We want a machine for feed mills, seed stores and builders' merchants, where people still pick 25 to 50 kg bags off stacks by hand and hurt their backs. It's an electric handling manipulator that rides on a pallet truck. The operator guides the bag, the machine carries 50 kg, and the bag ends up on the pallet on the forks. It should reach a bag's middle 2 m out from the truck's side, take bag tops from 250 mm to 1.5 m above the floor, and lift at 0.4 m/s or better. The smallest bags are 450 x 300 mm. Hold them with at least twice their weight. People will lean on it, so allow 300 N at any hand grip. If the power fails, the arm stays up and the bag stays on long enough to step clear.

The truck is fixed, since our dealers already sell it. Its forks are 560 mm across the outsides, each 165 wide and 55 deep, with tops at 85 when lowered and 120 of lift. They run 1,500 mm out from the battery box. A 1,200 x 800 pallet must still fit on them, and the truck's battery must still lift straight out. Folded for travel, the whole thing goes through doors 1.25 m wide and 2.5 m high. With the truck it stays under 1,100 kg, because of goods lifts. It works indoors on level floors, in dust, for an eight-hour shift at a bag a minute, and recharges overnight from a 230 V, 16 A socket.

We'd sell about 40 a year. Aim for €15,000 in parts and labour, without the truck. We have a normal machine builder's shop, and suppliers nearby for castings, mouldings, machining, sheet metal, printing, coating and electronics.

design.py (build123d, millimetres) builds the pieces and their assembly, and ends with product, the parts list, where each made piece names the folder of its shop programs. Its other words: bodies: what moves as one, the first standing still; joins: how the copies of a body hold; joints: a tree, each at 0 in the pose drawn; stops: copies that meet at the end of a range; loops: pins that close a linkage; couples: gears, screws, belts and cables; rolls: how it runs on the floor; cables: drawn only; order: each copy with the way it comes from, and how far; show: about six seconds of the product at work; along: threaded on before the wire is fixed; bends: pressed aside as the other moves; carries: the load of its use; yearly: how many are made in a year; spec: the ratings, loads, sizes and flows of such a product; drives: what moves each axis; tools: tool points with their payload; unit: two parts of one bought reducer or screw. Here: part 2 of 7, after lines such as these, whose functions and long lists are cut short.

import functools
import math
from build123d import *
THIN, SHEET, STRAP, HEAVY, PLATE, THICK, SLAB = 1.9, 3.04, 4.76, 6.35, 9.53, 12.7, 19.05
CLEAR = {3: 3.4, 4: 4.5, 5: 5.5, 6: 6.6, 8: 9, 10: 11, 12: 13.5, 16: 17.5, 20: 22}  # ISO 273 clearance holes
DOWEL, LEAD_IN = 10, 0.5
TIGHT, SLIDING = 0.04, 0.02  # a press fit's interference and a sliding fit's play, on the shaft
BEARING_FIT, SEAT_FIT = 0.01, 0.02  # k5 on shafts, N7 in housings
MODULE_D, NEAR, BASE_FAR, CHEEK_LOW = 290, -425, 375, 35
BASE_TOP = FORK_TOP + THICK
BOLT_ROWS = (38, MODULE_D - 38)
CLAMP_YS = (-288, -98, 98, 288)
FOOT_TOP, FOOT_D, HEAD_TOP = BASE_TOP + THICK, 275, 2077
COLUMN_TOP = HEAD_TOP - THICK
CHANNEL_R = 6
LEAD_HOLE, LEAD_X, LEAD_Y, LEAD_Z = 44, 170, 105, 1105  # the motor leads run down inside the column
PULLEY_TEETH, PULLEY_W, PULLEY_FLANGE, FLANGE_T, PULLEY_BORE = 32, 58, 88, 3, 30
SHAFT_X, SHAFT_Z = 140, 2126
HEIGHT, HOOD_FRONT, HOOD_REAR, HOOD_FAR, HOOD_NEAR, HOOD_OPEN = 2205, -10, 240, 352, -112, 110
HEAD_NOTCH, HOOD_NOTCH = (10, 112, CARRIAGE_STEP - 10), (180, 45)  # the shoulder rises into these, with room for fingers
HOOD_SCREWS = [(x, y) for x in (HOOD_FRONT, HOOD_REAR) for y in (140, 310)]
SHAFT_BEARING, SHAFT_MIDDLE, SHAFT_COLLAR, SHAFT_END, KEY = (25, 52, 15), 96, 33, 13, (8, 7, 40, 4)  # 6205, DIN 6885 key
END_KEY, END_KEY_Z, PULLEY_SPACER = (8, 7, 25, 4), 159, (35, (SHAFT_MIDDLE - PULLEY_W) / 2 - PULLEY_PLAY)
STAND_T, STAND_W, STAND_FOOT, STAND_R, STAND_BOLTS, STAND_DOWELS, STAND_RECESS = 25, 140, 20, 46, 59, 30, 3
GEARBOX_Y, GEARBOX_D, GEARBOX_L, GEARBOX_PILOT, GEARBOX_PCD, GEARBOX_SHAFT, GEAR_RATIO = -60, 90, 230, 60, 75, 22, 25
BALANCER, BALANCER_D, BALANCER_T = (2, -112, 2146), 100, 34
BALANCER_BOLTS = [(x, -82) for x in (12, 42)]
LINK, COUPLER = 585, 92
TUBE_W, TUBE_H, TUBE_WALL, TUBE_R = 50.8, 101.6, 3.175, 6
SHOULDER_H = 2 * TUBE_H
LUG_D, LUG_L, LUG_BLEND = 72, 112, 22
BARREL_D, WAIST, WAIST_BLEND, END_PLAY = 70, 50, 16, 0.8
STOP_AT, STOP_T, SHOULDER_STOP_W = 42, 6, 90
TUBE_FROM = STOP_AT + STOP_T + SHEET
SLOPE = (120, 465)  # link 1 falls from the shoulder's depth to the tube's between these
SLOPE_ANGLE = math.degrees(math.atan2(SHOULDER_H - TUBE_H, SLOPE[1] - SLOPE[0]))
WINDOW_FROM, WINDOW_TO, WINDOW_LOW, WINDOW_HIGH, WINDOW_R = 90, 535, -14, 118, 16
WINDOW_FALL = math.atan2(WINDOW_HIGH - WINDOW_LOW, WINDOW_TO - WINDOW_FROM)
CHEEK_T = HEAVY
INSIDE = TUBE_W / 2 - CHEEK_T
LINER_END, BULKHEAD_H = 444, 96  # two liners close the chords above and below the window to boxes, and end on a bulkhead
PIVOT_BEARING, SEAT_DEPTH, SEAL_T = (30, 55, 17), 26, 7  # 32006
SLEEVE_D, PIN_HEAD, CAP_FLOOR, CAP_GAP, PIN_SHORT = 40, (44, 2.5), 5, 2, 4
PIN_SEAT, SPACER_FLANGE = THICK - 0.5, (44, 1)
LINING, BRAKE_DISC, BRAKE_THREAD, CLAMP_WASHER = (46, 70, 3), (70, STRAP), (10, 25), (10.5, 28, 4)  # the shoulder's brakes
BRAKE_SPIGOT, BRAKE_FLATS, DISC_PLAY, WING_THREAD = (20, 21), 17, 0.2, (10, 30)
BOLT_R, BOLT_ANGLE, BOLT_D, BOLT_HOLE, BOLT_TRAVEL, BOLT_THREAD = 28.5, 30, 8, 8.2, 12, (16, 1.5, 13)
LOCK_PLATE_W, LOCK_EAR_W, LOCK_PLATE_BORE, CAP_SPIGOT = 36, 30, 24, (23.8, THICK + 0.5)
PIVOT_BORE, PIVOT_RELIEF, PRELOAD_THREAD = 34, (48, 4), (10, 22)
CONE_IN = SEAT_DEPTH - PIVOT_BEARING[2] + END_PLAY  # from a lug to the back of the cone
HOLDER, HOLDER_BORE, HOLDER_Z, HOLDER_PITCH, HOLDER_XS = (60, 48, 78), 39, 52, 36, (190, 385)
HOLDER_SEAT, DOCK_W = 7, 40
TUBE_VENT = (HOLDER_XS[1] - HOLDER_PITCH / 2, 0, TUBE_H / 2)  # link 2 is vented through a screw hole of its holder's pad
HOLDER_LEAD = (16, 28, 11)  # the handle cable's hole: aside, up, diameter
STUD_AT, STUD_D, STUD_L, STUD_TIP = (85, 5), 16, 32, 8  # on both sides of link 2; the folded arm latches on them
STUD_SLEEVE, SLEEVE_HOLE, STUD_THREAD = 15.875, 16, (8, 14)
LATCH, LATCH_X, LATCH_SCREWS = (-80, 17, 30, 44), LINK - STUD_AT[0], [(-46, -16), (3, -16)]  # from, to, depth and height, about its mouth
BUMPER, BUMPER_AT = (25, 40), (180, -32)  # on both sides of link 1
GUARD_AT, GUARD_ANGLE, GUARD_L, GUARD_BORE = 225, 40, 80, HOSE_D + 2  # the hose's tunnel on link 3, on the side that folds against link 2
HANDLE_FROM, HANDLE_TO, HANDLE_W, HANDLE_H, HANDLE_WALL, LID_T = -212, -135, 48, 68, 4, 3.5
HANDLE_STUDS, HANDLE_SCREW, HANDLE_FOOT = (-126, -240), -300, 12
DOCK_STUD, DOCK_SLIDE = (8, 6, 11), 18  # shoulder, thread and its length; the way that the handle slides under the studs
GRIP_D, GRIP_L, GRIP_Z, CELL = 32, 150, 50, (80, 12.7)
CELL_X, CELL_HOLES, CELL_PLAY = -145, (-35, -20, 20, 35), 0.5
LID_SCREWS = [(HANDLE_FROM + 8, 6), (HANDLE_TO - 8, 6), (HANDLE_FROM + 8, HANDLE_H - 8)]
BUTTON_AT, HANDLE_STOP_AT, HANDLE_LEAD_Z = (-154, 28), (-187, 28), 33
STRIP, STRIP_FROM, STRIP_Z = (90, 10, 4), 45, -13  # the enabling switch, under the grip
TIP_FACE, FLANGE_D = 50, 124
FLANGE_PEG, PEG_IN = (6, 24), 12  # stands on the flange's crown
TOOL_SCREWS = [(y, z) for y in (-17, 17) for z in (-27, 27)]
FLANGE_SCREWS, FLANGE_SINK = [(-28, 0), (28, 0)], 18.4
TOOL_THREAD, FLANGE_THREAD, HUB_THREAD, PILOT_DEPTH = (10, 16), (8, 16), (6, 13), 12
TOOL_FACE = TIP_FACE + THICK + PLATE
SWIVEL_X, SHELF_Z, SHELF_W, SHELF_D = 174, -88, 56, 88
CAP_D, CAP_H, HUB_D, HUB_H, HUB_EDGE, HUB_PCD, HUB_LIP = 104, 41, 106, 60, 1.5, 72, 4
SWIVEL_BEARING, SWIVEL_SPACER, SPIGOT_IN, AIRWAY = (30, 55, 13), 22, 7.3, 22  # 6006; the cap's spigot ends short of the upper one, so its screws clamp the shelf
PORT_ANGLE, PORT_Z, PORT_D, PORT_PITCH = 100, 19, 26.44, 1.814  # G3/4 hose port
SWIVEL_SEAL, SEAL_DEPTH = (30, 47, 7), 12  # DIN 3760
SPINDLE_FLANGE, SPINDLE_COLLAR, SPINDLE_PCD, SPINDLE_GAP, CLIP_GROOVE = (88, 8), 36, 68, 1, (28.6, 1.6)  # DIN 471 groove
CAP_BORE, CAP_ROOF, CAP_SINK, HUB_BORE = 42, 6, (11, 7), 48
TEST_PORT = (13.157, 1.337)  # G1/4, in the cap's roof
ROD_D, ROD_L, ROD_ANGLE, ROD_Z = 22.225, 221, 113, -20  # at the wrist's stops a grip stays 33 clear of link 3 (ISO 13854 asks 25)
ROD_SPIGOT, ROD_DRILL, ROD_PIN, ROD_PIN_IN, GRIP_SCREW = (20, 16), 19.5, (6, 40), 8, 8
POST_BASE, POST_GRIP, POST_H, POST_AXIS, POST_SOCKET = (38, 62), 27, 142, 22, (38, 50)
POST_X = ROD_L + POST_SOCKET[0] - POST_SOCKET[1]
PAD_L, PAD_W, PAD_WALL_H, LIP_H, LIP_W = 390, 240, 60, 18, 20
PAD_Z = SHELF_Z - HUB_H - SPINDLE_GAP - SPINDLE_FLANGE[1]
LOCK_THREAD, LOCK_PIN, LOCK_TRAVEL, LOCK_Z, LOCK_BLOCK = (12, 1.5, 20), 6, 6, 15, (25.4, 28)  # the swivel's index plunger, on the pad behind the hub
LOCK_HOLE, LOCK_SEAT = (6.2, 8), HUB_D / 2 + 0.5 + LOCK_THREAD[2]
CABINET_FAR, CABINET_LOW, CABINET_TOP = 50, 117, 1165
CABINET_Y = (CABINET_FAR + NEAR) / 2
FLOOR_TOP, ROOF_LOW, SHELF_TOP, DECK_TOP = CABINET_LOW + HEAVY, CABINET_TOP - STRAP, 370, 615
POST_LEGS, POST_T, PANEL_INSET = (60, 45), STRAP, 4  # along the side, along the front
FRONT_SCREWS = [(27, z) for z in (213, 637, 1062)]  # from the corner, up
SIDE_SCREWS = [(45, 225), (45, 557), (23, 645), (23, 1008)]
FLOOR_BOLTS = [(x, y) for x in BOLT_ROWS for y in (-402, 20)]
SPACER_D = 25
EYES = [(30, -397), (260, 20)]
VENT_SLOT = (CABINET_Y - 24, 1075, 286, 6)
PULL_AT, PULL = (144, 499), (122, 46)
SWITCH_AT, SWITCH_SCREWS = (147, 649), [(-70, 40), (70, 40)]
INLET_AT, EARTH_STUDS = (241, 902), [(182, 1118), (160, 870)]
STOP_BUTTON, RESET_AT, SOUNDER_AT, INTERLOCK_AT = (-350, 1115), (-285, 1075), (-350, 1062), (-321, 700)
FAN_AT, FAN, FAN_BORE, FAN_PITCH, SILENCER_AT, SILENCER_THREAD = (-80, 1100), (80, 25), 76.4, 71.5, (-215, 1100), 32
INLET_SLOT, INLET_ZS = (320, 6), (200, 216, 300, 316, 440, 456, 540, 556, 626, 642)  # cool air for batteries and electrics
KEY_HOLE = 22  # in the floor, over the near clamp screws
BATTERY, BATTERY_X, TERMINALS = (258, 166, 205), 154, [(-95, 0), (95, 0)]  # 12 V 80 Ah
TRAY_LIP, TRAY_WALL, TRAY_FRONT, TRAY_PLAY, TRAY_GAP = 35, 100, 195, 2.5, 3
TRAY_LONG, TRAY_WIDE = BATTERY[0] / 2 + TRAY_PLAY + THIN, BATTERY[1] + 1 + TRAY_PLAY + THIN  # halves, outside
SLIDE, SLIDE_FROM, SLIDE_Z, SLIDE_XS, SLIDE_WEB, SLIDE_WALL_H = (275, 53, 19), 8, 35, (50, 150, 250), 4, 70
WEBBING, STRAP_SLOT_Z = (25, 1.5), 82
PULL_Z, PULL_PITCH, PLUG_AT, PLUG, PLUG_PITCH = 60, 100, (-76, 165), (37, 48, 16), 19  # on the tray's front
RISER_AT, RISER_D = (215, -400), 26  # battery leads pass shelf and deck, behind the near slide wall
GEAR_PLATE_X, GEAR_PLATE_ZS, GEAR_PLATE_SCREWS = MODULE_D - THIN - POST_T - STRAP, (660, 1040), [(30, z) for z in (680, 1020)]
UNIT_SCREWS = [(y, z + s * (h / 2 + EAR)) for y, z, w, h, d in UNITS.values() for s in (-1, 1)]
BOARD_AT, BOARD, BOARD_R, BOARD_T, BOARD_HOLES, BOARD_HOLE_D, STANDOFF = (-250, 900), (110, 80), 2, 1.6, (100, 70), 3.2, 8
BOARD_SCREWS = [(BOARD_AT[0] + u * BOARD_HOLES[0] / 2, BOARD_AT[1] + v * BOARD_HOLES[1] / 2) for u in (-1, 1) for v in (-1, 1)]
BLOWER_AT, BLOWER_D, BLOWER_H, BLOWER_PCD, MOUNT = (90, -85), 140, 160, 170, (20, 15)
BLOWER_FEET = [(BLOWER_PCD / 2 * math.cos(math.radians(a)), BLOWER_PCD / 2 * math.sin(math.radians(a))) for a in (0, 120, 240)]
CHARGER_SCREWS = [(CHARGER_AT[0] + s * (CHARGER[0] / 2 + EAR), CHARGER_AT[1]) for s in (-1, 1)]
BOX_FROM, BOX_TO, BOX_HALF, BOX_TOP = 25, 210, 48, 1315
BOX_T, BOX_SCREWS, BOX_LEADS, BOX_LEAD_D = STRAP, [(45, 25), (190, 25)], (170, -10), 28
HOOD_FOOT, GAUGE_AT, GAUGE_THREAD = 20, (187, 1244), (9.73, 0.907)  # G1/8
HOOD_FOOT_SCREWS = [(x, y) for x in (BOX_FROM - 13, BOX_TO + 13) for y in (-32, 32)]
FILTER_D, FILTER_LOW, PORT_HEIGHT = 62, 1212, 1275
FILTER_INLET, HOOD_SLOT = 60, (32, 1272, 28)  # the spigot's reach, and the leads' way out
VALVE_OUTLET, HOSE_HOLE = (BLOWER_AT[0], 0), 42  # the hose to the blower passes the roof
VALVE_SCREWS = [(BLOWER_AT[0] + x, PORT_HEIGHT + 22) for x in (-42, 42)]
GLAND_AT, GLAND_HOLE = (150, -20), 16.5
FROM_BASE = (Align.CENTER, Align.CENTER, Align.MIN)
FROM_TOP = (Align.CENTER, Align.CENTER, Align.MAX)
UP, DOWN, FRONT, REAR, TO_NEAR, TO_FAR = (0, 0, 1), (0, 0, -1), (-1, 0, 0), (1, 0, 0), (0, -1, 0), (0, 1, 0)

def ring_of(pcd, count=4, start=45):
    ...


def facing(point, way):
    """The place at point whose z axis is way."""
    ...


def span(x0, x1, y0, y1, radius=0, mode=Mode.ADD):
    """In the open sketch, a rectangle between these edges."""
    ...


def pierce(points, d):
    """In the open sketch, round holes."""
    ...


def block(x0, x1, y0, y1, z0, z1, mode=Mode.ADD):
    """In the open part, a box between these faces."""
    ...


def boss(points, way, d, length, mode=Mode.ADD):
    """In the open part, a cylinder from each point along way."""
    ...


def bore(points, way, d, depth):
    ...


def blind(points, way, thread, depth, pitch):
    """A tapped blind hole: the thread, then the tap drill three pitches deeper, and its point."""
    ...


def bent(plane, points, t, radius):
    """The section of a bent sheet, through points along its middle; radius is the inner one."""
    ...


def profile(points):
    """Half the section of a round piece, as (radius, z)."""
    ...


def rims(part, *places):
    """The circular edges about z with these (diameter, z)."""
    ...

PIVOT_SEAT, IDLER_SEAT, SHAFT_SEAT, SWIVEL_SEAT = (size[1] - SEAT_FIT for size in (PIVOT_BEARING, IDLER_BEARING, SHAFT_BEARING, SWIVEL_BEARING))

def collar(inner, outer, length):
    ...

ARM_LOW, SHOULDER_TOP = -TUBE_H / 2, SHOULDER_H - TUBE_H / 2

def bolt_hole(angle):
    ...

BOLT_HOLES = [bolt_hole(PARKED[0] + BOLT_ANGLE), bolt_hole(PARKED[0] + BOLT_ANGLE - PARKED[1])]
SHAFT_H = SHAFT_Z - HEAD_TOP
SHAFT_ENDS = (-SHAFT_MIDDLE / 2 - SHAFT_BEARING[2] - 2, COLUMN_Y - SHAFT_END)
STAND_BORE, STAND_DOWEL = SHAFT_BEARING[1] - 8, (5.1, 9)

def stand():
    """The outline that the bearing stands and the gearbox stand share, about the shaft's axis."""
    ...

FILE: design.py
def make_bearing_stand():
    outer, width = SHAFT_SEAT, SHAFT_BEARING[2]
    with BuildPart() as body:
        add(stand())
        bore([(0, 0, 0)], DOWN, outer, width + STAND_RECESS)
        bore([(0, 0, 0)], DOWN, STAND_BORE, STAND_T)
        chamfer(rims(body, (outer, 0)), LEAD_IN)
    return body.part


def make_gearbox_stand():
    with BuildPart() as body:
        add(stand())
        bore([(0, 0, 0)], DOWN, GEARBOX_PILOT, STAND_T)
        bore([(x, y, 0) for x, y in ring_of(GEARBOX_PCD)], DOWN, CLEAR[6], STAND_T)
        chamfer(rims(body, (GEARBOX_PILOT, 0)), LEAD_IN)
    return body.part


def key_on(shaft, size, z, mode=Mode.ADD):
    """In the open part: a DIN 6885 A key, or its keyway, on the +x side of a shaft."""
    width, height, length, depth = size
    with BuildSketch(Plane.YZ.offset(shaft / 2 - depth)) as outline:
        with Locations((0, z)):
            SlotOverall(length, width, rotation=90)
    extrude(outline.sketch, height, mode=mode)


def make_drive_shaft():
    """About the belt's middle; the coupling's end is at +z."""
    inner, seat = SHAFT_BEARING[0] + BEARING_FIT, PULLEY_BORE - SLIDING
    low, high = SHAFT_ENDS
    with BuildPart() as shaft:
        boss([(0, 0, low)], UP, inner, high - low)
        Cylinder(seat / 2, SHAFT_MIDDLE)
        boss([(0, 0, PULLEY_W / 2)], UP, SHAFT_COLLAR, (SHAFT_MIDDLE - PULLEY_W) / 2)
        chamfer(rims(shaft, (inner, low), (inner, high), (SHAFT_COLLAR, SHAFT_MIDDLE / 2), (seat, -SHAFT_MIDDLE / 2)), LEAD_IN)
        key_on(PULLEY_BORE, KEY, 0, Mode.SUBTRACT)
        key_on(SHAFT_BEARING[0], END_KEY, END_KEY_Z, Mode.SUBTRACT)
    return shaft.part


PULLEY_SPACER_BORE = PULLEY_BORE + 0.05


def make_pulley_spacer():
    """Shuts the keyed pulley in between the shaft's collar and the far bearing."""
    return collar(PULLEY_SPACER_BORE, *PULLEY_SPACER)


def make_head_cover():
    front, rear, top = HOOD_FRONT + THIN / 2, HOOD_REAR - THIN / 2, HEIGHT - THIN / 2
    end = HOOD_FAR - 2 * THIN - 0.5
    with BuildPart() as cover:
        extrude(bent(Plane.XZ.offset(-HOOD_NEAR), [(front, COLUMN_TOP), (front, top), (rear, top), (rear, COLUMN_TOP)], THIN, THIN), end - HOOD_NEAR, dir=TO_FAR)
        block(22, HOOD_REAR, HOOD_NEAR, HOOD_OPEN, COLUMN_TOP, HEIGHT, Mode.SUBTRACT)  # open over the gearbox
        inside = HOOD_FRONT + 2 * THIN + 0.5
        extrude(bent(Plane.YZ.offset(inside), [(end - 10, top), (HOOD_FAR - THIN / 2, top), (HOOD_FAR - THIN / 2, COLUMN_TOP)], THIN, THIN), HOOD_REAR + HOOD_FRONT - 2 * inside, dir=REAR)
        block(inside, HOOD_NOTCH[0], HOOD_FAR - THIN, HOOD_FAR, COLUMN_TOP, COLUMN_TOP + HOOD_NOTCH[1], Mode.SUBTRACT)
        for x, y in HOOD_SCREWS:
            bore([(x, y, COLUMN_TOP + THICK / 2)], REAR if x < 0 else FRONT, CLEAR[4], THIN)
    return cover.part


def make_pulley_guard():
    """Welded into the head cover; one drops over the shaft on each side of the bearings, and they keep fingers from the pulley"""
    with BuildPart() as guard:
        with BuildSketch():
            span(HOOD_FRONT + THIN, HOOD_REAR - THIN, HEAD_TOP + 1, HEIGHT - THIN, 2 * THIN)
            with Locations((SHAFT_X, HEAD_TOP)):
                SlotCenterToCenter(2 * SHAFT_H, SHAFT_BEARING[0] + 6, rotation=90, mode=Mode.SUBTRACT)
        extrude(amount=THIN)
    return guard.part


def make_balancer_bracket():
    x, y, z = BALANCER
    with BuildPart() as bracket:
        extrude(bent(Plane.YZ.offset(-7), [(y + 45, STRAP / 2), (y + STRAP / 2, STRAP / 2), (y + STRAP / 2, z - HEAD_TOP + 22)], STRAP, CHANNEL_R), 60, dir=REAR)
        bore([(x, y, z - HEAD_TOP + v) for v in (-12, 12)], TO_FAR, CLEAR[5], STRAP)
        bore([(u, v, 0) for u, v in BALANCER_BOLTS], UP, CLEAR[6], STRAP)
    return bracket.part


# ---------------------------------------------------------------- arm; a link runs along x from its inner pivot

def lug(outer):
    """Both lugs of a fork have one bore, so that one pass finishes them in line; the lead-in lies on the fork's outer face."""
    with BuildPart() as plate:
        with BuildSketch() as outline:
            Circle(LUG_D / 2)
            span(0, LUG_L, -TUBE_W / 2, TUBE_W / 2)
            fillet([v for v in outline.vertices() if 1 < v.X < LUG_D / 2], LUG_BLEND)
            fillet([v for v in outline.vertices() if v.X > LUG_L - 1], 8)
            pierce([(0, 0)], SLEEVE_D)
        extrude(amount=THICK)
        chamfer(rims(plate, (SLEEVE_D, outer)), LEAD_IN)
    return plate.part


def make_upper_lug():
    return lug(THICK)


def make_lock_lug():
    """Link 1's upper lug at the shoulder."""
    with BuildPart() as plate:
        add(lug(THICK))
        bore([(*BOLT_HOLES[1], 0)], UP, BOLT_HOLE, THICK)
    return plate.part


def make_lower_lug():
    return lug(0)


def end_plate(height):
    with BuildPart() as plate:
        with BuildSketch():
            RectangleRounded(TUBE_W, height, TUBE_R)
        extrude(amount=SHEET)
    return plate.part


def make_end_plate():
    """Unpierced, as it passes the link's torque from the lugs into the walls."""
    return end_plate(TUBE_H)


def make_tall_end_plate():
    with BuildPart() as plate:
        add(end_plate(SHOULDER_H))
        bore([(0, 0, 0)], UP, 8, SHEET)  # vents the weldment
    return plate.part


def stop_pad(width):
    """Its edges meet the coupler's waist at both ends of the swing."""
    with BuildPart() as pad:
        with BuildSketch():
            RectangleRounded(width, 76, 4)
        extrude(amount=STOP_T)
    return pad.part


def make_stop_pad():
    return stop_pad(TUBE_W)


def make_shoulder_stop_pad():
    return stop_pad(SHOULDER_STOP_W)


def link_tube():
    with BuildPart() as tube:
        with BuildSketch(Plane.YZ.offset(TUBE_FROM)):
            RectangleRounded(TUBE_W, TUBE_H, TUBE_R)
            RectangleRounded(TUBE_W - 2 * TUBE_WALL, TUBE_H - 2 * TUBE_WALL, TUBE_R - TUBE_WALL, mode=Mode.SUBTRACT)
        extrude(amount=LINK - 2 * TUBE_FROM)
    return tube.part


def make_middle_tube():
    with BuildPart() as tube:
        add(link_tube())
        bore([(STUD_AT[0], -TUBE_W / 2, STUD_AT[1])], TO_FAR, SLEEVE_HOLE, TUBE_W)
        bore([TUBE_VENT], DOWN, CLEAR[6], TUBE_WALL)
    return tube.part


def make_stud_sleeve():
    """Welded through link 2, flush with both sides; the latch studs screw into its ends."""
    with BuildPart() as sleeve:
        Cylinder(STUD_SLEEVE / 2, TUBE_W)
        Cylinder(STUD_THREAD[0] / 2, TUBE_W, mode=Mode.SUBTRACT)
    return sleeve.part


def make_holder_pad():
    """Welded on link 2: the tube's wall is too thin for a thread."""
    with BuildPart() as pad:
        with BuildSketch():
            RectangleRounded(HOLDER[0], DOCK_W - 2, 4)
            pierce([(s * HOLDER_PITCH / 2, 0) for s in (-1, 1)], 5)
        extrude(amount=HEAVY)
    return pad.part


def make_handle_dock():
    """Welded on link 3, under the control handle."""
    with BuildPart() as dock:
        with BuildSketch():
            span(HANDLE_SCREW - 10, HANDLE_STUDS[0] + 10, 1 - DOCK_W / 2, DOCK_W / 2 - 1, 5)
            pierce([(HANDLE_SCREW, 0)], 5)
            pierce([(x, 0) for x in HANDLE_STUDS], DOCK_STUD[1])
        extrude(amount=HEAVY)
    return dock.part


def latch_holes(way):
    """Along a link and up; the latch on link 1 is the other way up."""
    return [(LATCH_X + x, STUD_AT[1] + way * z) for x, z in LATCH_SCREWS]


def make_outer_tube():
    with BuildPart() as tube:
        add(link_tube())
        bore([(LINK + x, 0, TUBE_H / 2) for x in (*HANDLE_STUDS, HANDLE_SCREW)], DOWN, CLEAR[6], TUBE_WALL)  # room for the screws' tips
        bore([(x, -TUBE_W / 2, z) for x, z in latch_holes(1)], TO_FAR, CLEAR[5], TUBE_W)
    return tube.part


def make_hose_guard():
    """Welded aslant on link 3's side. It holds the hose flat, and stands 38.9 high in the 41.2 that the folded links leave"""
    side, top = (GUARD_BORE + THIN) / 2, GUARD_BORE + THIN / 2
    with BuildPart() as guard:
        extrude(bent(Plane.YZ, [(-side, 0), (-side, top), (side, top), (side, 0)], THIN, THIN), GUARD_L / 2, both=True)
    return guard.part


def make_link_cheek():
    start, end, top = TUBE_FROM, LINK - TUBE_FROM, TUBE_H / 2
    with BuildPart() as cheek:
        with BuildSketch():
            Polygon((start, ARM_LOW), (end, ARM_LOW), (end, top), (SLOPE[1], top), (SLOPE[0], SHOULDER_TOP), (start, SHOULDER_TOP), align=None)
            pierce(latch_holes(-1), CLEAR[5])
            pierce([BUMPER_AT], 6)
        extrude(amount=CHEEK_T)
        with BuildSketch() as window:
            Polygon((WINDOW_FROM, WINDOW_LOW), (WINDOW_TO, WINDOW_LOW), (WINDOW_FROM, WINDOW_HIGH), align=None)
            fillet(window.vertices(), WINDOW_R)
        extrude(amount=CHEEK_T, mode=Mode.SUBTRACT)
    return cheek.part


def make_lower_liner():
    x, z = WINDOW_FROM - STRAP / 2, WINDOW_LOW - STRAP / 2
    with BuildPart() as liner:
        extrude(bent(Plane.XZ, [(x, WINDOW_HIGH - 1), (x, z), (LINER_END, z)], STRAP, CHANNEL_R), INSIDE, both=True)
    return liner.part


def make_upper_liner():
    """From the window's upper corner down its slope."""
    reach = (LINER_END - WINDOW_FROM - STRAP * math.sin(WINDOW_FALL)) / math.cos(WINDOW_FALL)
    with BuildPart() as liner:
        block(-STRAP, reach, -INSIDE, INSIDE, 0, STRAP)
    return liner.part


def make_link_bulkhead():
    """Stands across both chords at the window's tip, and keeps them square when the elbow twists link 1"""
    with BuildPart() as bulkhead:
        block(-BULKHEAD_H, 0, -INSIDE, INSIDE, 0, STRAP)
    return bulkhead.part


def make_bottom_strap():
    with BuildPart() as strap:
        block(TUBE_FROM, LINK - TUBE_FROM, -INSIDE, INSIDE, 0, STRAP)
    return strap.part


ON_SLOPE = Pos(HOLDER_XS[0], 0, SHOULDER_TOP - (HOLDER_XS[0] - SLOPE[0]) * math.tan(math.radians(SLOPE_ANGLE))) * Rot(0, SLOPE_ANGLE, 0)


def make_top_strap():
    back, high, low = STRAP / 2 * math.tan(math.radians(SLOPE_ANGLE / 2)), SHOULDER_TOP - STRAP / 2, TUBE_H / 2 - STRAP / 2
    line = [(TUBE_FROM, high), (SLOPE[0] - back, high), (SLOPE[1] - back, low), (LINK - TUBE_FROM, low)]
    with BuildPart() as strap:
        extrude(bent(Plane.XZ, line, STRAP, CHANNEL_R), INSIDE, both=True)
        with Locations(*[ON_SLOPE * Pos(s * HOLDER_PITCH / 2, 0, 0) for s in (-1, 1)]):
            Cylinder(2.5, 3 * STRAP, mode=Mode.SUBTRACT)
    return strap.part


def pivot_seats(part, xs, height):
    """In the open part: a bearing and seal seat at both ends of each pivot."""
    for z, way in ((0, UP), (height, DOWN)):
        bore([(x, 0, z) for x in xs], way, PIVOT_SEAT, SEAT_DEPTH)
        bore([(x, 0, z) for x in xs], way, PIVOT_RELIEF[0], SEAT_DEPTH + PIVOT_RELIEF[1])
    bore([(x, 0, 0) for x in xs], UP, PIVOT_BORE, height)
    chamfer(rims(part, (PIVOT_SEAT, 0), (PIVOT_SEAT, height)), LEAD_IN)


def coupler(height):
    with BuildPart() as body:
        with BuildSketch() as outline:
            with Locations((0, 0), (COUPLER, 0)):
                Circle(BARREL_D / 2)
            span(0, COUPLER, -WAIST / 2, WAIST / 2)
            fillet([v for v in outline.vertices() if abs(abs(v.Y) - WAIST / 2) < 0.01], WAIST_BLEND)
        extrude(amount=height)
        pivot_seats(body, (0, COUPLER), height)
    return body.part


def make_elbow_coupler():
    return coupler(TUBE_H - 2 * END_PLAY)


def make_shoulder_coupler():
    return coupler(SHOULDER_H - 2 * END_PLAY)


def make_tip_block():
    height = TUBE_H - 2 * END_PLAY
    flank = 20  # from here on the flanks are straight, and meet the stop pad at a right angle
    tangent = math.atan2(STOP_AT, flank) + math.acos(BARREL_D / 2 / math.hypot(flank, STOP_AT))
    x, y = BARREL_D / 2 * math.cos(tangent), BARREL_D / 2 * math.sin(tangent)
    with BuildPart() as body:
        with BuildSketch():
            with BuildLine():
                Polyline((x, -y), (flank, -STOP_AT), (TIP_FACE, -STOP_AT), (TIP_FACE, STOP_AT), (flank, STOP_AT), (x, y))
                ThreePointArc((x, y), (-BARREL_D / 2, 0), (x, -y))
            make_face()
        extrude(amount=height)
        pivot_seats(body, (0,), height)
        blind([(TIP_FACE, y, height / 2 + z) for y, z in TOOL_SCREWS], FRONT, *TOOL_THREAD, 1.5)
        blind([(TIP_FACE, y, height / 2 + z) for y, z in FLANGE_SCREWS], FRONT, *FLANGE_THREAD, 1.25)
        bore([(TIP_FACE, 0, height / 2)], FRONT, DOWEL, PILOT_DEPTH)
    return body.part


def pivot_pin(between):
    """From under its head; a press fit in one lug, a sliding fit in the cones."""
    d, length = PIVOT_BEARING[0] - SLIDING, between + 2 * THICK - PIN_SHORT
    with BuildPart() as pin:
        Cylinder(PIN_HEAD[0] / 2, PIN_HEAD[1], align=FROM_BASE)
        Cylinder((SLEEVE_D + TIGHT) / 2, PIN_SEAT, align=FROM_TOP)
        Cylinder(d / 2, length, align=FROM_TOP)
        chamfer(rims(pin, (d, -length), (PIN_HEAD[0], PIN_HEAD[1])), 1)
        blind([(0, 0, -length)], UP, *PRELOAD_THREAD, 1.5)
    return pin.part


def make_elbow_pin():
    return pivot_pin(TUBE_H)


def make_shoulder_pin():
    """It stands on its head, whose spigot centres the brake plate, keys the discs by two flats, and takes the wing screw."""
    d, length = BRAKE_SPIGOT
    with BuildPart() as pin:
        add(pivot_pin(SHOULDER_H))
        boss([(0, 0, PIN_HEAD[1])], UP, d, length)
        chamfer(rims(pin, (d, PIN_HEAD[1] + length)), LEAD_IN)
        for s in (-1, 1):
            block(-d, d, s * BRAKE_FLATS / 2, s * d, PIN_HEAD[1], PIN_HEAD[1] + length, Mode.SUBTRACT)
        blind([(0, 0, PIN_HEAD[1] + length)], DOWN, *BRAKE_THREAD, 1.5)
    return pin.part


def make_brake_plate():
    """Spans both shoulder pins, so it turns with the coupler; at each pin it has a lining on either face"""
    with BuildPart() as plate:
        with BuildSketch():
            with Locations((COUPLER / 2, 0)):
                SlotCenterToCenter(COUPLER, LINING[1])
            pierce([(0, 0), (COUPLER, 0)], BRAKE_SPIGOT[0] + 0.5)
        extrude(amount=HEAVY)
    return plate.part


def make_brake_disc():
    """Two on each shoulder pin pinch the linings. They turn with the pin, so the wing screw feels no drag.
    The disc springs press with 650 N as drawn, for 15 Nm, and with 1490 N two thirds of a turn tighter, for 35 Nm"""
    d, t = BRAKE_DISC
    with BuildPart() as disc:
        Cylinder(d / 2, t, align=FROM_BASE)
        with BuildSketch():
            Circle((BRAKE_SPIGOT[0] + DISC_PLAY) / 2)
            Rectangle(d, BRAKE_FLATS + DISC_PLAY, mode=Mode.INTERSECT)
        extrude(amount=t, mode=Mode.SUBTRACT)
    return disc.part


BOLT_SEATS = [Vector(x, 0) + Vector(bolt_hole(BOLT_ANGLE)) for x in (0, COUPLER)]


def make_lock_plate():
    """Spans both shoulder caps, so it turns with the coupler; it carries the travel locks."""
    pivots, seats = [(0, 0), (COUPLER, 0)], [(seat.X, seat.Y) for seat in BOLT_SEATS]
    with BuildPart() as plate:
        with BuildSketch():
            with Locations((COUPLER / 2, 0)):
                SlotCenterToCenter(COUPLER, LOCK_PLATE_W)
            with Locations(*[(Vector(pivot) + Vector(seat)) / 2 for pivot, seat in zip(pivots, seats)]):
                SlotCenterToCenter(BOLT_R, LOCK_EAR_W, rotation=BOLT_ANGLE)
            pierce(pivots, LOCK_PLATE_BORE)
            pierce(seats, BOLT_THREAD[0])
        extrude(amount=THICK)
    return plate.part


SLEEVE_BORE = PIVOT_BEARING[0] + 0.03


def make_pivot_spacer():
    with BuildPart() as spacer:
        Cylinder(SLEEVE_D / 2, CONE_IN, align=FROM_BASE)
        boss([(0, 0, CONE_IN)], DOWN, *SPACER_FLANGE)  # bears on the lug
        chamfer(rims(spacer, (SLEEVE_D, 0)), 1)
        bore([(0, 0, 0)], UP, SLEEVE_BORE, CONE_IN)
    return spacer.part


CAP_L = CONE_IN + THICK - PIN_SHORT + CAP_GAP + CAP_FLOOR


def make_pivot_cap():
    """Slides in the other lug; its screw presses it on the cone, which sets the bearings' preload."""
    with BuildPart() as cap:
        Cylinder(SLEEVE_D / 2 - SLIDING, CAP_L, align=FROM_BASE)
        chamfer(cap.edges().filter_by(GeomType.CIRCLE), 1)
        bore([(0, 0, CAP_FLOOR)], UP, SLEEVE_BORE, CAP_L)
        bore([(0, 0, 0)], UP, CLEAR[10], CAP_FLOOR)
    return cap.part


def make_shoulder_cap():
    """A pivot cap with a spigot for the lock plate"""
    d, length = CAP_SPIGOT
    with BuildPart() as cap:
        add(make_pivot_cap())
        Cylinder(d / 2, length, align=FROM_TOP)
        chamfer(rims(cap, (d, -length)), LEAD_IN)
        bore([(0, 0, 0)], DOWN, CLEAR[10], length)
    return cap.part


def make_hose_holder():
    length, width, height = HOLDER
    with BuildPart() as holder:
        with BuildSketch(Plane.YZ) as section:
            span(-width / 2, width / 2, 0, height)
            fillet(section.vertices().group_by(Axis.Y)[-1], 18)
            pierce([(0, HOLDER_Z)], HOLDER_BORE)
            pierce([(s * HOLDER_LEAD[0], HOLDER_LEAD[1]) for s in (-1, 1)], HOLDER_LEAD[2])
        extrude(amount=length / 2, both=True)
        screws = [(s * HOLDER_PITCH / 2, 0, 0) for s in (-1, 1)]
        bore(screws, UP, CLEAR[5], HOLDER_SEAT)
        bore([(x, y, HOLDER_SEAT) for x, y, z in screws], UP, 10, height)
    return holder.part


# ---------------------------------------------------------------- control handle; z from the top of its dock

def make_handle_body():
    half, wall, slot = HANDLE_W / 2, HANDLE_WALL, DOCK_STUD[0] + 0.5
    with BuildPart() as body:
        with BuildSketch(Plane.XZ.offset(-half)):
            span(HANDLE_FROM, HANDLE_TO, 0, HANDLE_H, 4)
        extrude(amount=HANDLE_W - LID_T)
        with BuildSketch():  # the foot slides under a stud at each end of the body, and a thumb screw holds its tail
            span(HANDLE_SCREW - 10, HANDLE_STUDS[0] + 10, -DOCK_W / 2, DOCK_W / 2, 5)
            pierce([(HANDLE_SCREW, 0)], CLEAR[5])
            with Locations(*[(x + DOCK_SLIDE / 2, 0) for x in HANDLE_STUDS]):
                SlotCenterToCenter(DOCK_SLIDE, slot, mode=Mode.SUBTRACT)
            pierce([(HANDLE_STUDS[1] + DOCK_SLIDE, 0)], 14)  # drops over the rear stud's head
        extrude(amount=HANDLE_FOOT)
        roots = body.edges().filter_by(Axis.Y).filter_by_position(Axis.Z, HANDLE_FOOT, HANDLE_FOOT)
        fillet([e for e in roots if round(e.center().X) in (HANDLE_FROM, HANDLE_TO)], 2)
        with BuildSketch(Plane.XZ.offset(wall - half)):
            span(HANDLE_FROM + wall, HANDLE_TO - wall, HANDLE_FOOT, HANDLE_H - wall, 2)
            x, z = LID_SCREWS[-1]
            span(x - 6, x + 6, z - 8, z + 6, mode=Mode.SUBTRACT)
            span(CELL_X - 42, CELL_X - 13, GRIP_Z + CELL[1] / 2, HANDLE_H, mode=Mode.SUBTRACT)  # the load cell's seat
        extrude(amount=HANDLE_W, mode=Mode.SUBTRACT)
        bore([(x, LID_T - half, z) for x, z in LID_SCREWS], TO_FAR, 2.3, 12)
        room = CELL[1] / 2 + CELL_PLAY  # a hard pull lands the cell on this window's edges, and spares its seat
        block(HANDLE_TO - wall, HANDLE_TO, -room, room, GRIP_Z - room, GRIP_Z + room, Mode.SUBTRACT)
        cell_screws = [(CELL_X + x, 0, HANDLE_H) for x in CELL_HOLES[:2]]
        bore(cell_screws, DOWN, CLEAR[4], HANDLE_H - GRIP_Z)
        bore(cell_screws, DOWN, 8, 5)
        bore([(HANDLE_FROM, 0, HANDLE_LEAD_Z)], REAR, 16, wall)  # for an M16 gland
        bore([(HANDLE_TO, 0, GRIP_Z + STRIP_Z)], FRONT, 4, wall)  # for the enabling switch's lead
    return body.part


def make_handle_lid():
    with BuildPart() as lid:
        with BuildSketch():
            span(HANDLE_FROM, HANDLE_TO, 0, HANDLE_H, 4)
            pierce(LID_SCREWS, CLEAR[3])
            pierce([BUTTON_AT], 19)
            pierce([HANDLE_STOP_AT], 16.2)
        extrude(amount=LID_T)
    return lid.part


def make_control_grip():
    """Along x from its root, on the free end of the load cell."""
    screws = [(CELL_X + x - HANDLE_TO - 2, 0, GRIP_D / 2) for x in CELL_HOLES[2:]]
    with BuildPart() as grip:
        boss([(0, 0, 0)], REAR, GRIP_D, GRIP_L)
        fillet(grip.faces().sort_by(Axis.X)[-1].edges(), 8)
        block(0, 32, -CELL[1] / 2 - 0.3, CELL[1] / 2 + 0.3, -CELL[1] / 2 - 0.3, CELL[1] / 2, Mode.SUBTRACT)
        bore([(40, 0, 0)], REAR, GRIP_D - 10, GRIP_L - 48)
        bore([(30, 0, 0)], REAR, 10, 12)
        block(STRIP_FROM - 0.3, STRIP_FROM + STRIP[0] + 0.3, -STRIP[1] / 2 - 0.3, STRIP[1] / 2 + 0.3, STRIP_Z, -GRIP_D, Mode.SUBTRACT)
        bore([(0, 0, STRIP_Z + 0.5)], REAR, 3.6, STRIP_FROM)
        bore(screws, DOWN, CLEAR[4], GRIP_D / 2)
        bore(screws, DOWN, 8, 5)
    return grip.part


# ---------------------------------------------------------------- tool

def make_tool_flange():
    """The arm's tool face: four M10 on 34 x 54, about a 10 mm pilot."""
    with BuildPart() as flange:
        with BuildSketch():
            Circle(FLANGE_D / 2)
            pierce(TOOL_SCREWS, CLEAR[10])
            pierce([(0, 0)], DOWEL + 0.02)
        extrude(amount=THICK)
        with Locations(*[(x, y, THICK) for x, y in FLANGE_SCREWS]):
            CounterSinkHole(CLEAR[8] / 2, FLANGE_SINK / 2, counter_sink_angle=90)
        bore([(0, FLANGE_D / 2, THICK / 2)], TO_NEAR, FLANGE_PEG[0], PEG_IN + 2)
    return flange.part


def make_tool_disc():
    with BuildPart() as disc:
        with BuildSketch():
            Circle(FLANGE_D / 2)
            span(-SHELF_W / 2 - 6, SHELF_W / 2 + 6, SHELF_Z - 6, 0, 4)
            pierce(TOOL_SCREWS, CLEAR[10])
            pierce([(0, 0)], DOWEL + 0.02)
        extrude(amount=PLATE)
    return disc.part


HUB_SCREWS = ring_of(HUB_PCD)  # the port and the rods pass between them


def make_tool_shelf():
    """About the swivel's axis."""
    with BuildPart() as shelf:
        with BuildSketch():
            Circle(SHELF_D / 2)
            span(TOOL_FACE - SWIVEL_X, 0, -SHELF_W / 2, SHELF_W / 2)
            pierce([(0, 0)], SWIVEL_BEARING[1] + 0.5)
            pierce(HUB_SCREWS, CLEAR[6])
        extrude(amount=PLATE)
    return shelf.part


def heading(angle):
    return (math.cos(math.radians(angle)), math.sin(math.radians(angle)), 0)


SPIGOT_D, SLEEVE_OUT = SWIVEL_SEAT - 0.06, SWIVEL_SEAT - 0.1
ROD_WAYS = [Vector(heading(a)) for a in (-ROD_ANGLE, ROD_ANGLE)]
LOCK_WAYS, LOCK_DOWN = [Vector(heading(a)) for a in range(0, 360, 90)], PAD_Z + LOCK_Z - SHELF_Z


def make_swivel_cap():
    """Takes the vacuum from the hose to the spindle; its spigot shuts the bearings in, and holds the spindle's seal."""
    spigot = PLATE + SPIGOT_IN
    with BuildPart() as cap:
        Cylinder(CAP_D / 2, CAP_H, align=FROM_BASE)
        Cylinder(SPIGOT_D / 2, spigot, align=FROM_TOP)
        chamfer(rims(cap, (CAP_D, 0), (CAP_D, CAP_H), (SPIGOT_D, -spigot)), 1)
        bore([(0, 0, -spigot)], UP, CAP_BORE, spigot + CAP_H - CAP_ROOF)
        bore([(0, 0, -spigot)], UP, SWIVEL_SEAL[1], SEAL_DEPTH)
        chamfer(rims(cap, (SWIVEL_SEAL[1], -spigot)), LEAD_IN)
        bore([(x, y, 0) for x, y in HUB_SCREWS], UP, CLEAR[6], CAP_H)
        bore([(x, y, CAP_H) for x, y in HUB_SCREWS], DOWN, *CAP_SINK)
        bore([(0, 0, PORT_Z)], heading(PORT_ANGLE), PORT_D, CAP_D)
        bore([(0, 0, CAP_H)], DOWN, TEST_PORT[0], CAP_ROOF)
    return cap.part

def make_hub():
    with BuildPart() as hub:
        Cylinder(HUB_D / 2, HUB_H, align=FROM_TOP)
        chamfer(hub.edges().filter_by(GeomType.CIRCLE), HUB_EDGE)
        bore([(0, 0, 0)], DOWN, SWIVEL_SEAT, HUB_H - HUB_LIP)
        bore([(0, 0, 0)], DOWN, HUB_BORE, HUB_H)
        chamfer(rims(hub, (SWIVEL_SEAT, 0)), LEAD_IN)
        blind([(x, y, 0) for x, y in HUB_SCREWS], DOWN, *HUB_THREAD, 1)
        d, depth = ROD_SPIGOT[0], ROD_SPIGOT[1] + 1
        for way in ROD_WAYS:  # the rods' sockets, with the drill's point, and their cross pins
            with Locations(facing(way * (HUB_D / 2 - depth) + Vector(0, 0, ROD_Z), -way)):
                Cylinder(d / 2, depth, align=FROM_TOP, mode=Mode.SUBTRACT)
                Cone(ROD_DRILL / 2, 0, 0.3 * ROD_DRILL, align=FROM_BASE, mode=Mode.SUBTRACT)
        bore([way * (HUB_D / 2 - ROD_PIN_IN) for way in ROD_WAYS], DOWN, ROD_PIN[0], HUB_H)
        d, depth = LOCK_HOLE
        for way in LOCK_WAYS:  # the pad locks to the hub, and so to the grips, at each quarter turn
            with Locations(facing(way * (HUB_D / 2 - depth) + Vector(0, 0, LOCK_DOWN), -way)):
                Cylinder(d / 2, depth, align=FROM_TOP, mode=Mode.SUBTRACT)
                Cone(d / 2, 0, 0.3 * d, align=FROM_BASE, mode=Mode.SUBTRACT)
    return hub.part


def make_bearing_sleeve():
    with BuildPart() as sleeve:
        Cylinder(SLEEVE_OUT / 2, SWIVEL_SPACER, align=FROM_BASE)
        chamfer(sleeve.edges().filter_by(GeomType.CIRCLE), LEAD_IN)
        bore([(0, 0, 0)], UP, HUB_BORE, SWIVEL_SPACER)
    return sleeve.part


SPINDLE_SEAT = SPINDLE_FLANGE[1] + SPINDLE_GAP + HUB_LIP
SPINDLE_GROOVE = SPINDLE_SEAT + 2 * SWIVEL_BEARING[2] + SWIVEL_SPACER
SPINDLE_L = SPINDLE_GROOVE + SEAL_DEPTH + 3


def make_spindle():
    d, top, (root, width) = SWIVEL_BEARING[0] + BEARING_FIT, SPINDLE_L, CLIP_GROOVE
    with BuildPart() as spindle:
        Cylinder(SPINDLE_FLANGE[0] / 2, SPINDLE_FLANGE[1], align=FROM_BASE)
        Cylinder(SPINDLE_COLLAR / 2, SPINDLE_SEAT, align=FROM_BASE)
        Cylinder(d / 2, top, align=FROM_BASE)
        chamfer(rims(spindle, (d, top), (SPINDLE_FLANGE[0], SPINDLE_FLANGE[1])), LEAD_IN)
        revolve(profile([(root / 2, SPINDLE_GROOVE), (d, SPINDLE_GROOVE), (d, SPINDLE_GROOVE + width), (root / 2, SPINDLE_GROOVE + width)]), Axis.Z, mode=Mode.SUBTRACT)
        bore([(0, 0, 0)], UP, AIRWAY, top)
        bore([(x, y, 0) for x, y in ring_of(SPINDLE_PCD)], UP, 6, SPINDLE_FLANGE[1])
    return spindle.part


def make_handle_rod():
    """Its spigot is pinned in the hub; the grip's screw crosses its other end."""
    d, length = ROD_SPIGOT[0] - SLIDING, ROD_SPIGOT[1]
    with BuildPart() as rod:
        Cylinder(ROD_D / 2, ROD_L, align=FROM_BASE)
        Cylinder(d / 2, length, align=FROM_TOP)
        chamfer(rims(rod, (ROD_D, ROD_L), (d, -length)), 1)
        bore([(-ROD_D / 2, 0, -ROD_PIN_IN)], REAR, ROD_PIN[0], ROD_D)
        bore([(-ROD_D / 2, 0, POST_X)], REAR, GRIP_SCREW, ROD_D)
    return rod.part


def make_handle_grip():
    """Upright; the rod enters from -x."""
    (base, base_h), (reach, depth) = POST_BASE, POST_SOCKET
    with BuildPart() as grip:
        revolve(profile([(0, 0), (base / 2, 0), (base / 2, base_h - 8), (POST_GRIP / 2, base_h + 4), (POST_GRIP / 2, POST_H), (0, POST_H)]), Axis.Z)
        fillet(rims(grip, (POST_GRIP, POST_H), (base, 0)), 3)
        boss([(0, 0, POST_AXIS)], FRONT, ROD_D + 8, reach)
        bore([(-reach, 0, POST_AXIS)], REAR, ROD_D + 0.3, depth)
        bore([(0, 0, 0)], UP, GRIP_SCREW + 0.4, 2 * POST_AXIS)
    return grip.part


def make_pad_top():
    with BuildPart() as top:
        with BuildSketch():
            SlotOverall(PAD_L, PAD_W)
            pierce([(0, 0)], AIRWAY)
            pierce(ring_of(SPINDLE_PCD), CLEAR[6])
        extrude(amount=HEAVY)
    return top.part


def make_lock_block():
    """Welded on the pad; it carries the index plunger."""
    width, height = LOCK_BLOCK
    with BuildPart() as body:
        Box(width, SLAB, height, align=FROM_BASE)
        bore([(0, -SLAB / 2, LOCK_Z)], TO_FAR, LOCK_THREAD[0], SLAB)
    return body.part


def make_pad_wall():
    """Half of the oval."""
    straight, r = (PAD_L - PAD_W) / 2, PAD_W / 2
    with BuildPart() as wall:
        with BuildSketch():
            SlotOverall(PAD_L, PAD_W)
            SlotOverall(PAD_L - 2 * SHEET, PAD_W - 2 * SHEET, mode=Mode.SUBTRACT)
            span(0, straight + r, -r, r, mode=Mode.INTERSECT)
        extrude(amount=PAD_WALL_H)
    return wall.part


def make_pad_grid():
    """Keeps the bag from being drawn into the pad."""
    with BuildPart() as grid:
        with BuildSketch():
            SlotOverall(PAD_L, PAD_W)
            pierce(ring_of(SPINDLE_PCD), 24)
            pierce([(x, y) for x in (-105, -65, 65, 105) for y in (-48, 0, 48)] + [(-140, 0), (140, 0), (0, -66), (0, 66)], 24)
        extrude(amount=STRAP)
    return grid.part


def make_pad_lip():
    with BuildPart() as lip:
        with BuildSketch():
            SlotOverall(PAD_L - 2, PAD_W - 2)
            SlotOverall(PAD_L - 2 * LIP_W, PAD_W - 2 * LIP_W, mode=Mode.SUBTRACT)
        extrude(amount=LIP_H)
    return lip.part


# ---------------------------------------------------------------- cabinet

def make_cabinet_spacer():
    return collar(CLEAR[12], SPACER_D, CABINET_LOW - BASE_TOP)


def make_cabinet_floor():
    with BuildPart() as floor:
        with BuildSketch():
            span(THIN, MODULE_D - THIN, NEAR + THIN, CABINET_FAR - THIN, 2 * POST_T)
            pierce(FLOOR_BOLTS, CLEAR[12])
            pierce([(x, y) for x in BOLT_ROWS for y in CLAMP_YS[:2]], KEY_HOLE)
        extrude(amount=HEAVY)
    return floor.part


def post(hand):
    """About the cabinet's corner: one leg along x, behind the side panel; the other along hand * y."""
    middle = THIN + POST_T / 2
    with BuildPart() as angle:
        extrude(bent(Plane.XY, [(THIN + POST_LEGS[0], hand * middle), (middle, hand * middle), (middle, hand * (THIN + POST_LEGS[1]))], POST_T, POST_T), ROOF_LOW - FLOOR_TOP, dir=UP)
        bore([(x, 0, z - FLOOR_TOP) for x, z in SIDE_SCREWS], (0, hand, 0), 5, 2 * POST_T)
        bore([(0, hand * y, z - FLOOR_TOP) for y, z in FRONT_SCREWS + GEAR_PLATE_SCREWS], REAR, 5, 2 * POST_T)
        if hand < 0:  # room for the charging inlet
            with BuildSketch(Plane.XZ):
                with Locations((MODULE_D - INLET_AT[0] + 20, INLET_AT[1] - FLOOR_TOP)):
                    SlotCenterToCenter(40, 36)
            extrude(amount=2 * POST_T, mode=Mode.SUBTRACT)
    return angle.part


def make_right_post():
    return post(1)


def make_left_post():
    return post(-1)


def shelf_outline():
    inset = THIN + POST_T
    span(inset, MODULE_D - inset, NEAR + inset, CABINET_FAR - inset, POST_T + 1)
    pierce([RISER_AT], RISER_D)


def make_battery_shelf():
    with BuildPart() as shelf:
        with BuildSketch():
            shelf_outline()
        extrude(amount=HEAVY)
    return shelf.part


def make_slide_wall():
    """Welded between a front and a rear post; it carries one of a tray's slides."""
    with BuildPart() as wall:
        with BuildSketch():
            span(THIN + POST_T, MODULE_D - THIN - POST_T, 0, SLIDE_WALL_H)
            pierce([(x, TRAY_GAP + SLIDE_Z) for x in SLIDE_XS], 5)
        extrude(amount=STRAP)
    return wall.part


def make_cabinet_deck():
    with BuildPart() as deck:
        with BuildSketch():
            shelf_outline()
            pierce([(BLOWER_AT[0] + x, BLOWER_AT[1] + y) for x, y in BLOWER_FEET], 6)
            pierce(CHARGER_SCREWS, 4)
        extrude(amount=STRAP)
    return deck.part


def make_cabinet_roof():
    with BuildPart() as roof:
        with BuildSketch():
            span(0, MODULE_D, NEAR, CABINET_FAR, 7)
            pierce(EYES, CLEAR[10])
            pierce([VALVE_OUTLET], HOSE_HOLE)
            pierce([BOX_LEADS], BOX_LEAD_D)
            pierce(BOX_SCREWS, CLEAR[5])
            pierce(HOOD_FOOT_SCREWS, 5)
        extrude(amount=STRAP)
    return roof.part


FRONT_HOLES = [(y, z) for inset, z in FRONT_SCREWS for y in (NEAR + inset, CABINET_FAR - inset)]
SIDE_HOLES = [(x, z) for inset, z in SIDE_SCREWS for x in (inset, MODULE_D - inset)]
GEAR_PLATE_HOLES = [(y, z) for inset, z in GEAR_PLATE_SCREWS for y in (NEAR + inset, CABINET_FAR - inset)]
SWITCH_HOLES = [(SWITCH_AT[0] + x, SWITCH_AT[1] + z) for x, z in SWITCH_SCREWS]
FAN_HOLES = [(FAN_AT[0] + u * FAN_PITCH / 2, FAN_AT[1] + v * FAN_PITCH / 2) for u in (-1, 1) for v in (-1, 1)]


def front_outline():
    span(NEAR + PANEL_INSET, CABINET_FAR - PANEL_INSET, CABINET_LOW, ROOF_LOW - 0.5, 2)
    pierce(FRONT_HOLES, CLEAR[5])


def side_outline():
    span(PANEL_INSET, MODULE_D - PANEL_INSET, CABINET_LOW, ROOF_LOW - 0.5, 2)
    pierce(SIDE_HOLES, CLEAR[5])


def make_front_panel():
    with BuildPart() as panel:
        with BuildSketch():
            front_outline()
            with Locations(VENT_SLOT[:2]):
                SlotOverall(*VENT_SLOT[2:], mode=Mode.SUBTRACT)
        extrude(amount=THIN)
    return panel.part


def make_rear_panel():
    with BuildPart() as panel:
        with BuildSketch():
            front_outline()
            pierce([STOP_BUTTON, SOUNDER_AT], 22.3)
            pierce([RESET_AT], 19.3)
            pierce([SILENCER_AT], SILENCER_THREAD + 0.3)
            pierce([INTERLOCK_AT], 12)
            pierce(FAN_HOLES, CLEAR[4])
            pierce(GEAR_PLATE_HOLES, 6)  # room for the screws' tips
            with Locations(*[(CABINET_Y, z) for z in INLET_ZS]):
                SlotOverall(*INLET_SLOT, mode=Mode.SUBTRACT)
            for z in range(-30, 31, 10):  # the fan's guard
                with Locations((FAN_AT[0], FAN_AT[1] + z)):
                    SlotOverall(round(2 * math.sqrt((FAN_BORE / 2) ** 2 - z ** 2)), 7, mode=Mode.SUBTRACT)
        extrude(amount=THIN)
    return panel.part


def make_side_panel():
    with BuildPart() as panel:
        with BuildSketch():
            side_outline()
            pierce(SWITCH_HOLES + EARTH_STUDS, CLEAR[5])
            pierce([SWITCH_AT, INLET_AT], 24)
            with Locations(PULL_AT):
                RectangleRounded(PULL[0] - 8, PULL[1] - 8, 3, mode=Mode.SUBTRACT)
        extrude(amount=THIN)
    return panel.part


def make_far_panel():
    with BuildPart() as panel:
        with BuildSketch():
            side_outline()
            pierce([(LEAD_X, LEAD_Z)], LEAD_HOLE)
        extrude(amount=THIN)
    return panel.part


TRAY_FACE = BATTERY_X - TRAY_LONG
FRONT_TRAY_HOLES = [(s * PULL_PITCH / 2, PULL_Z) for s in (-1, 1)] + [(PLUG_AT[0] + s * PLUG_PITCH / 2, PLUG_AT[1]) for s in (-1, 1)]


def make_battery_tray():
    """Holds two batteries under a strap. On its slides it draws right out of the front, where their terminals and handles lie open from above."""
    low, wide = THIN / 2, TRAY_WIDE - THIN / 2
    front, rear = TRAY_FACE + THIN / 2, BATTERY_X + TRAY_LONG - THIN / 2
    with BuildPart() as tray:
        extrude(bent(Plane.YZ.offset(front + 2 * THIN), [(-wide, TRAY_WALL), (-wide, low), (wide, low), (wide, TRAY_WALL)], THIN, THIN), rear - front - 4 * THIN, dir=REAR)
        extrude(bent(Plane.XZ, [(front, TRAY_FRONT), (front, low), (rear, low), (rear, TRAY_LIP)], THIN, THIN), wide - 2 * THIN, both=True)
        bore([(x, -TRAY_WIDE, SLIDE_Z) for x in SLIDE_XS], TO_FAR, CLEAR[4], 2 * TRAY_WIDE)
        bore([(TRAY_FACE, y, z) for y, z in FRONT_TRAY_HOLES], REAR, CLEAR[4], THIN)
        with BuildSketch(Plane.XZ):
            with Locations((BATTERY_X, STRAP_SLOT_Z)):
                SlotCenterToCenter(WEBBING[0] + 1, 4)
        extrude(amount=TRAY_WIDE, both=True, mode=Mode.SUBTRACT)
    return tray.part


def make_gear_plate():
    with BuildPart() as plate:
        with BuildSketch():
            span(NEAR + 14, CABINET_FAR - 14, *GEAR_PLATE_ZS, 4)
            pierce(GEAR_PLATE_HOLES, CLEAR[5])
            pierce(UNIT_SCREWS, 4)
            pierce(BOARD_SCREWS, 3)
            pierce([INTERLOCK_AT], 12)
        extrude(amount=STRAP)
    return plate.part


def make_control_board():
    with BuildPart() as board:
        with BuildSketch():
            RectangleRounded(*BOARD, BOARD_R)
            with GridLocations(*BOARD_HOLES, 2, 2):
                Circle(BOARD_HOLE_D / 2, mode=Mode.SUBTRACT)
        extrude(amount=BOARD_T)
    return board.part


def make_valve_bracket():
    wall = BOX_T / 2 - BOX_HALF
    with BuildPart() as bracket:
        extrude(bent(Plane.YZ.offset(BOX_FROM), [(BOX_HALF, BOX_T / 2), (wall, BOX_T / 2), (wall, BOX_TOP - CABINET_TOP - THIN)], BOX_T, BOX_T), BOX_TO - BOX_FROM, dir=REAR)
        bore([(x, y, 0) for x, y in BOX_SCREWS], UP, 5, BOX_T)
        bore([(*BOX_LEADS, 0)], UP, BOX_LEAD_D, BOX_T)
        bore([(*VALVE_OUTLET, 0)], UP, HOSE_HOLE, BOX_T)
        bore([(BLOWER_AT[0], -BOX_HALF, PORT_HEIGHT - CABINET_TOP)], TO_FAR, 30, BOX_T)
        bore([(x, -BOX_HALF, z - CABINET_TOP) for x, z in VALVE_SCREWS], TO_FAR, CLEAR[5], BOX_T)
        bore([(GAUGE_AT[0], -BOX_HALF, GAUGE_AT[1] - CABINET_TOP)], TO_FAR, GAUGE_THREAD[0], BOX_T)
        block(GLAND_AT[0] - 13, GLAND_AT[0] + 13, -BOX_HALF, 0, BOX_TOP - CABINET_TOP - 10, BOX_TOP - CABINET_TOP, Mode.SUBTRACT)  # lets the gland pass with the hood
    return bracket.part


def make_valve_hood():
    """Screwed to the roof by its feet; it slides off toward the near side, past the arm's leads."""
    front, rear, top = BOX_FROM - THIN / 2 - 0.5, BOX_TO + THIN / 2 + 0.5, BOX_TOP - CABINET_TOP + THIN / 2
    line = [(BOX_FROM - HOOD_FOOT, THIN / 2), (front, THIN / 2), (front, top), (rear, top), (rear, THIN / 2), (BOX_TO + HOOD_FOOT, THIN / 2)]
    with BuildPart() as hood:
        extrude(bent(Plane.XZ, line, THIN, THIN), BOX_HALF, both=True)
        with BuildSketch(Plane.YZ.offset(front)):
            with Locations((BOX_HALF, HOOD_SLOT[1] - CABINET_TOP)):
                SlotCenterToCenter(2 * (BOX_HALF - HOOD_SLOT[0]), HOOD_SLOT[2])
        extrude(amount=THIN, both=True, mode=Mode.SUBTRACT)
        bore([(*GLAND_AT, top - THIN)], UP, GLAND_HOLE, 2 * THIN)
        bore([(x, y, 0) for x, y in HOOD_FOOT_SCREWS], UP, CLEAR[5], THIN)
    return hood.part


# ---------------------------------------------------------------- standard parts

HEADS = {3: (5.5, 2.5), 4: (7, 3), 5: (8.5, 4), 6: (10, 5), 8: (13, 6), 10: (16, 8), 12: (18, 10)}  # ISO 4762: head, key
BUTTONS = {4: (7.6, 2.2, 2.5), 5: (9.5, 2.75, 3), 6: (10.5, 3.3, 4), 8: (14, 4.4, 5), 10: (17.5, 5.5, 6)}  # ISO 7380: head, height, key
NUTS = {5: (8, 4.7), 6: (10, 5.2), 10: (16, 8.4)}  # ISO 4032: across flats, height


def hexagon(z, across, height, mode=Mode.ADD):
    with BuildSketch(Plane.XY.offset(z)) as flats:
        RegularPolygon(across / 2, 6, major_radius=False)
    extrude(flats.sketch, height, mode=mode)


@functools.cache
def cap_screw(d, length):
    head, key = HEADS[d]
    with BuildPart() as screw:
        Cylinder(head / 2, d, align=FROM_BASE)
        Cylinder(d / 2, length, align=FROM_TOP)
        hexagon(d, key, -0.55 * d, Mode.SUBTRACT)
    return screw.part


@functools.cache
def button_screw(d, length):
    head, height, key = BUTTONS[d]
    with BuildPart() as screw:
        revolve(profile([(0, -length), (d / 2, -length), (d / 2, 0), (head / 2, 0), (head / 2, 0.2 * height), (0.42 * head, 0.65 * height), (0.26 * head, height), (0, height)]), Axis.Z)
        hexagon(height, key, -0.6 * height, Mode.SUBTRACT)
    return screw.part


@functools.cache
def sunk_screw(d, length):
    with BuildPart() as screw:
        revolve(profile([(0, -length), (d / 2, -length), (d / 2, -0.62 * d), (1.12 * d, 0), (0, 0)]), Axis.Z)
        hexagon(0, BUTTONS[d][2], -0.4 * d, Mode.SUBTRACT)
    return screw.part


@functools.cache
def hex_bolt(d, length):
    with BuildPart() as bolt:
        hexagon(0, 1.5 * d, 0.625 * d)
        Cylinder(d / 2, length, align=FROM_TOP)
    return bolt.part


@functools.cache
def nut(d):
    with BuildPart() as body:
        hexagon(0, *NUTS[d])
        bore([(0, 0, 0)], UP, d, NUTS[d][1])
    return body.part
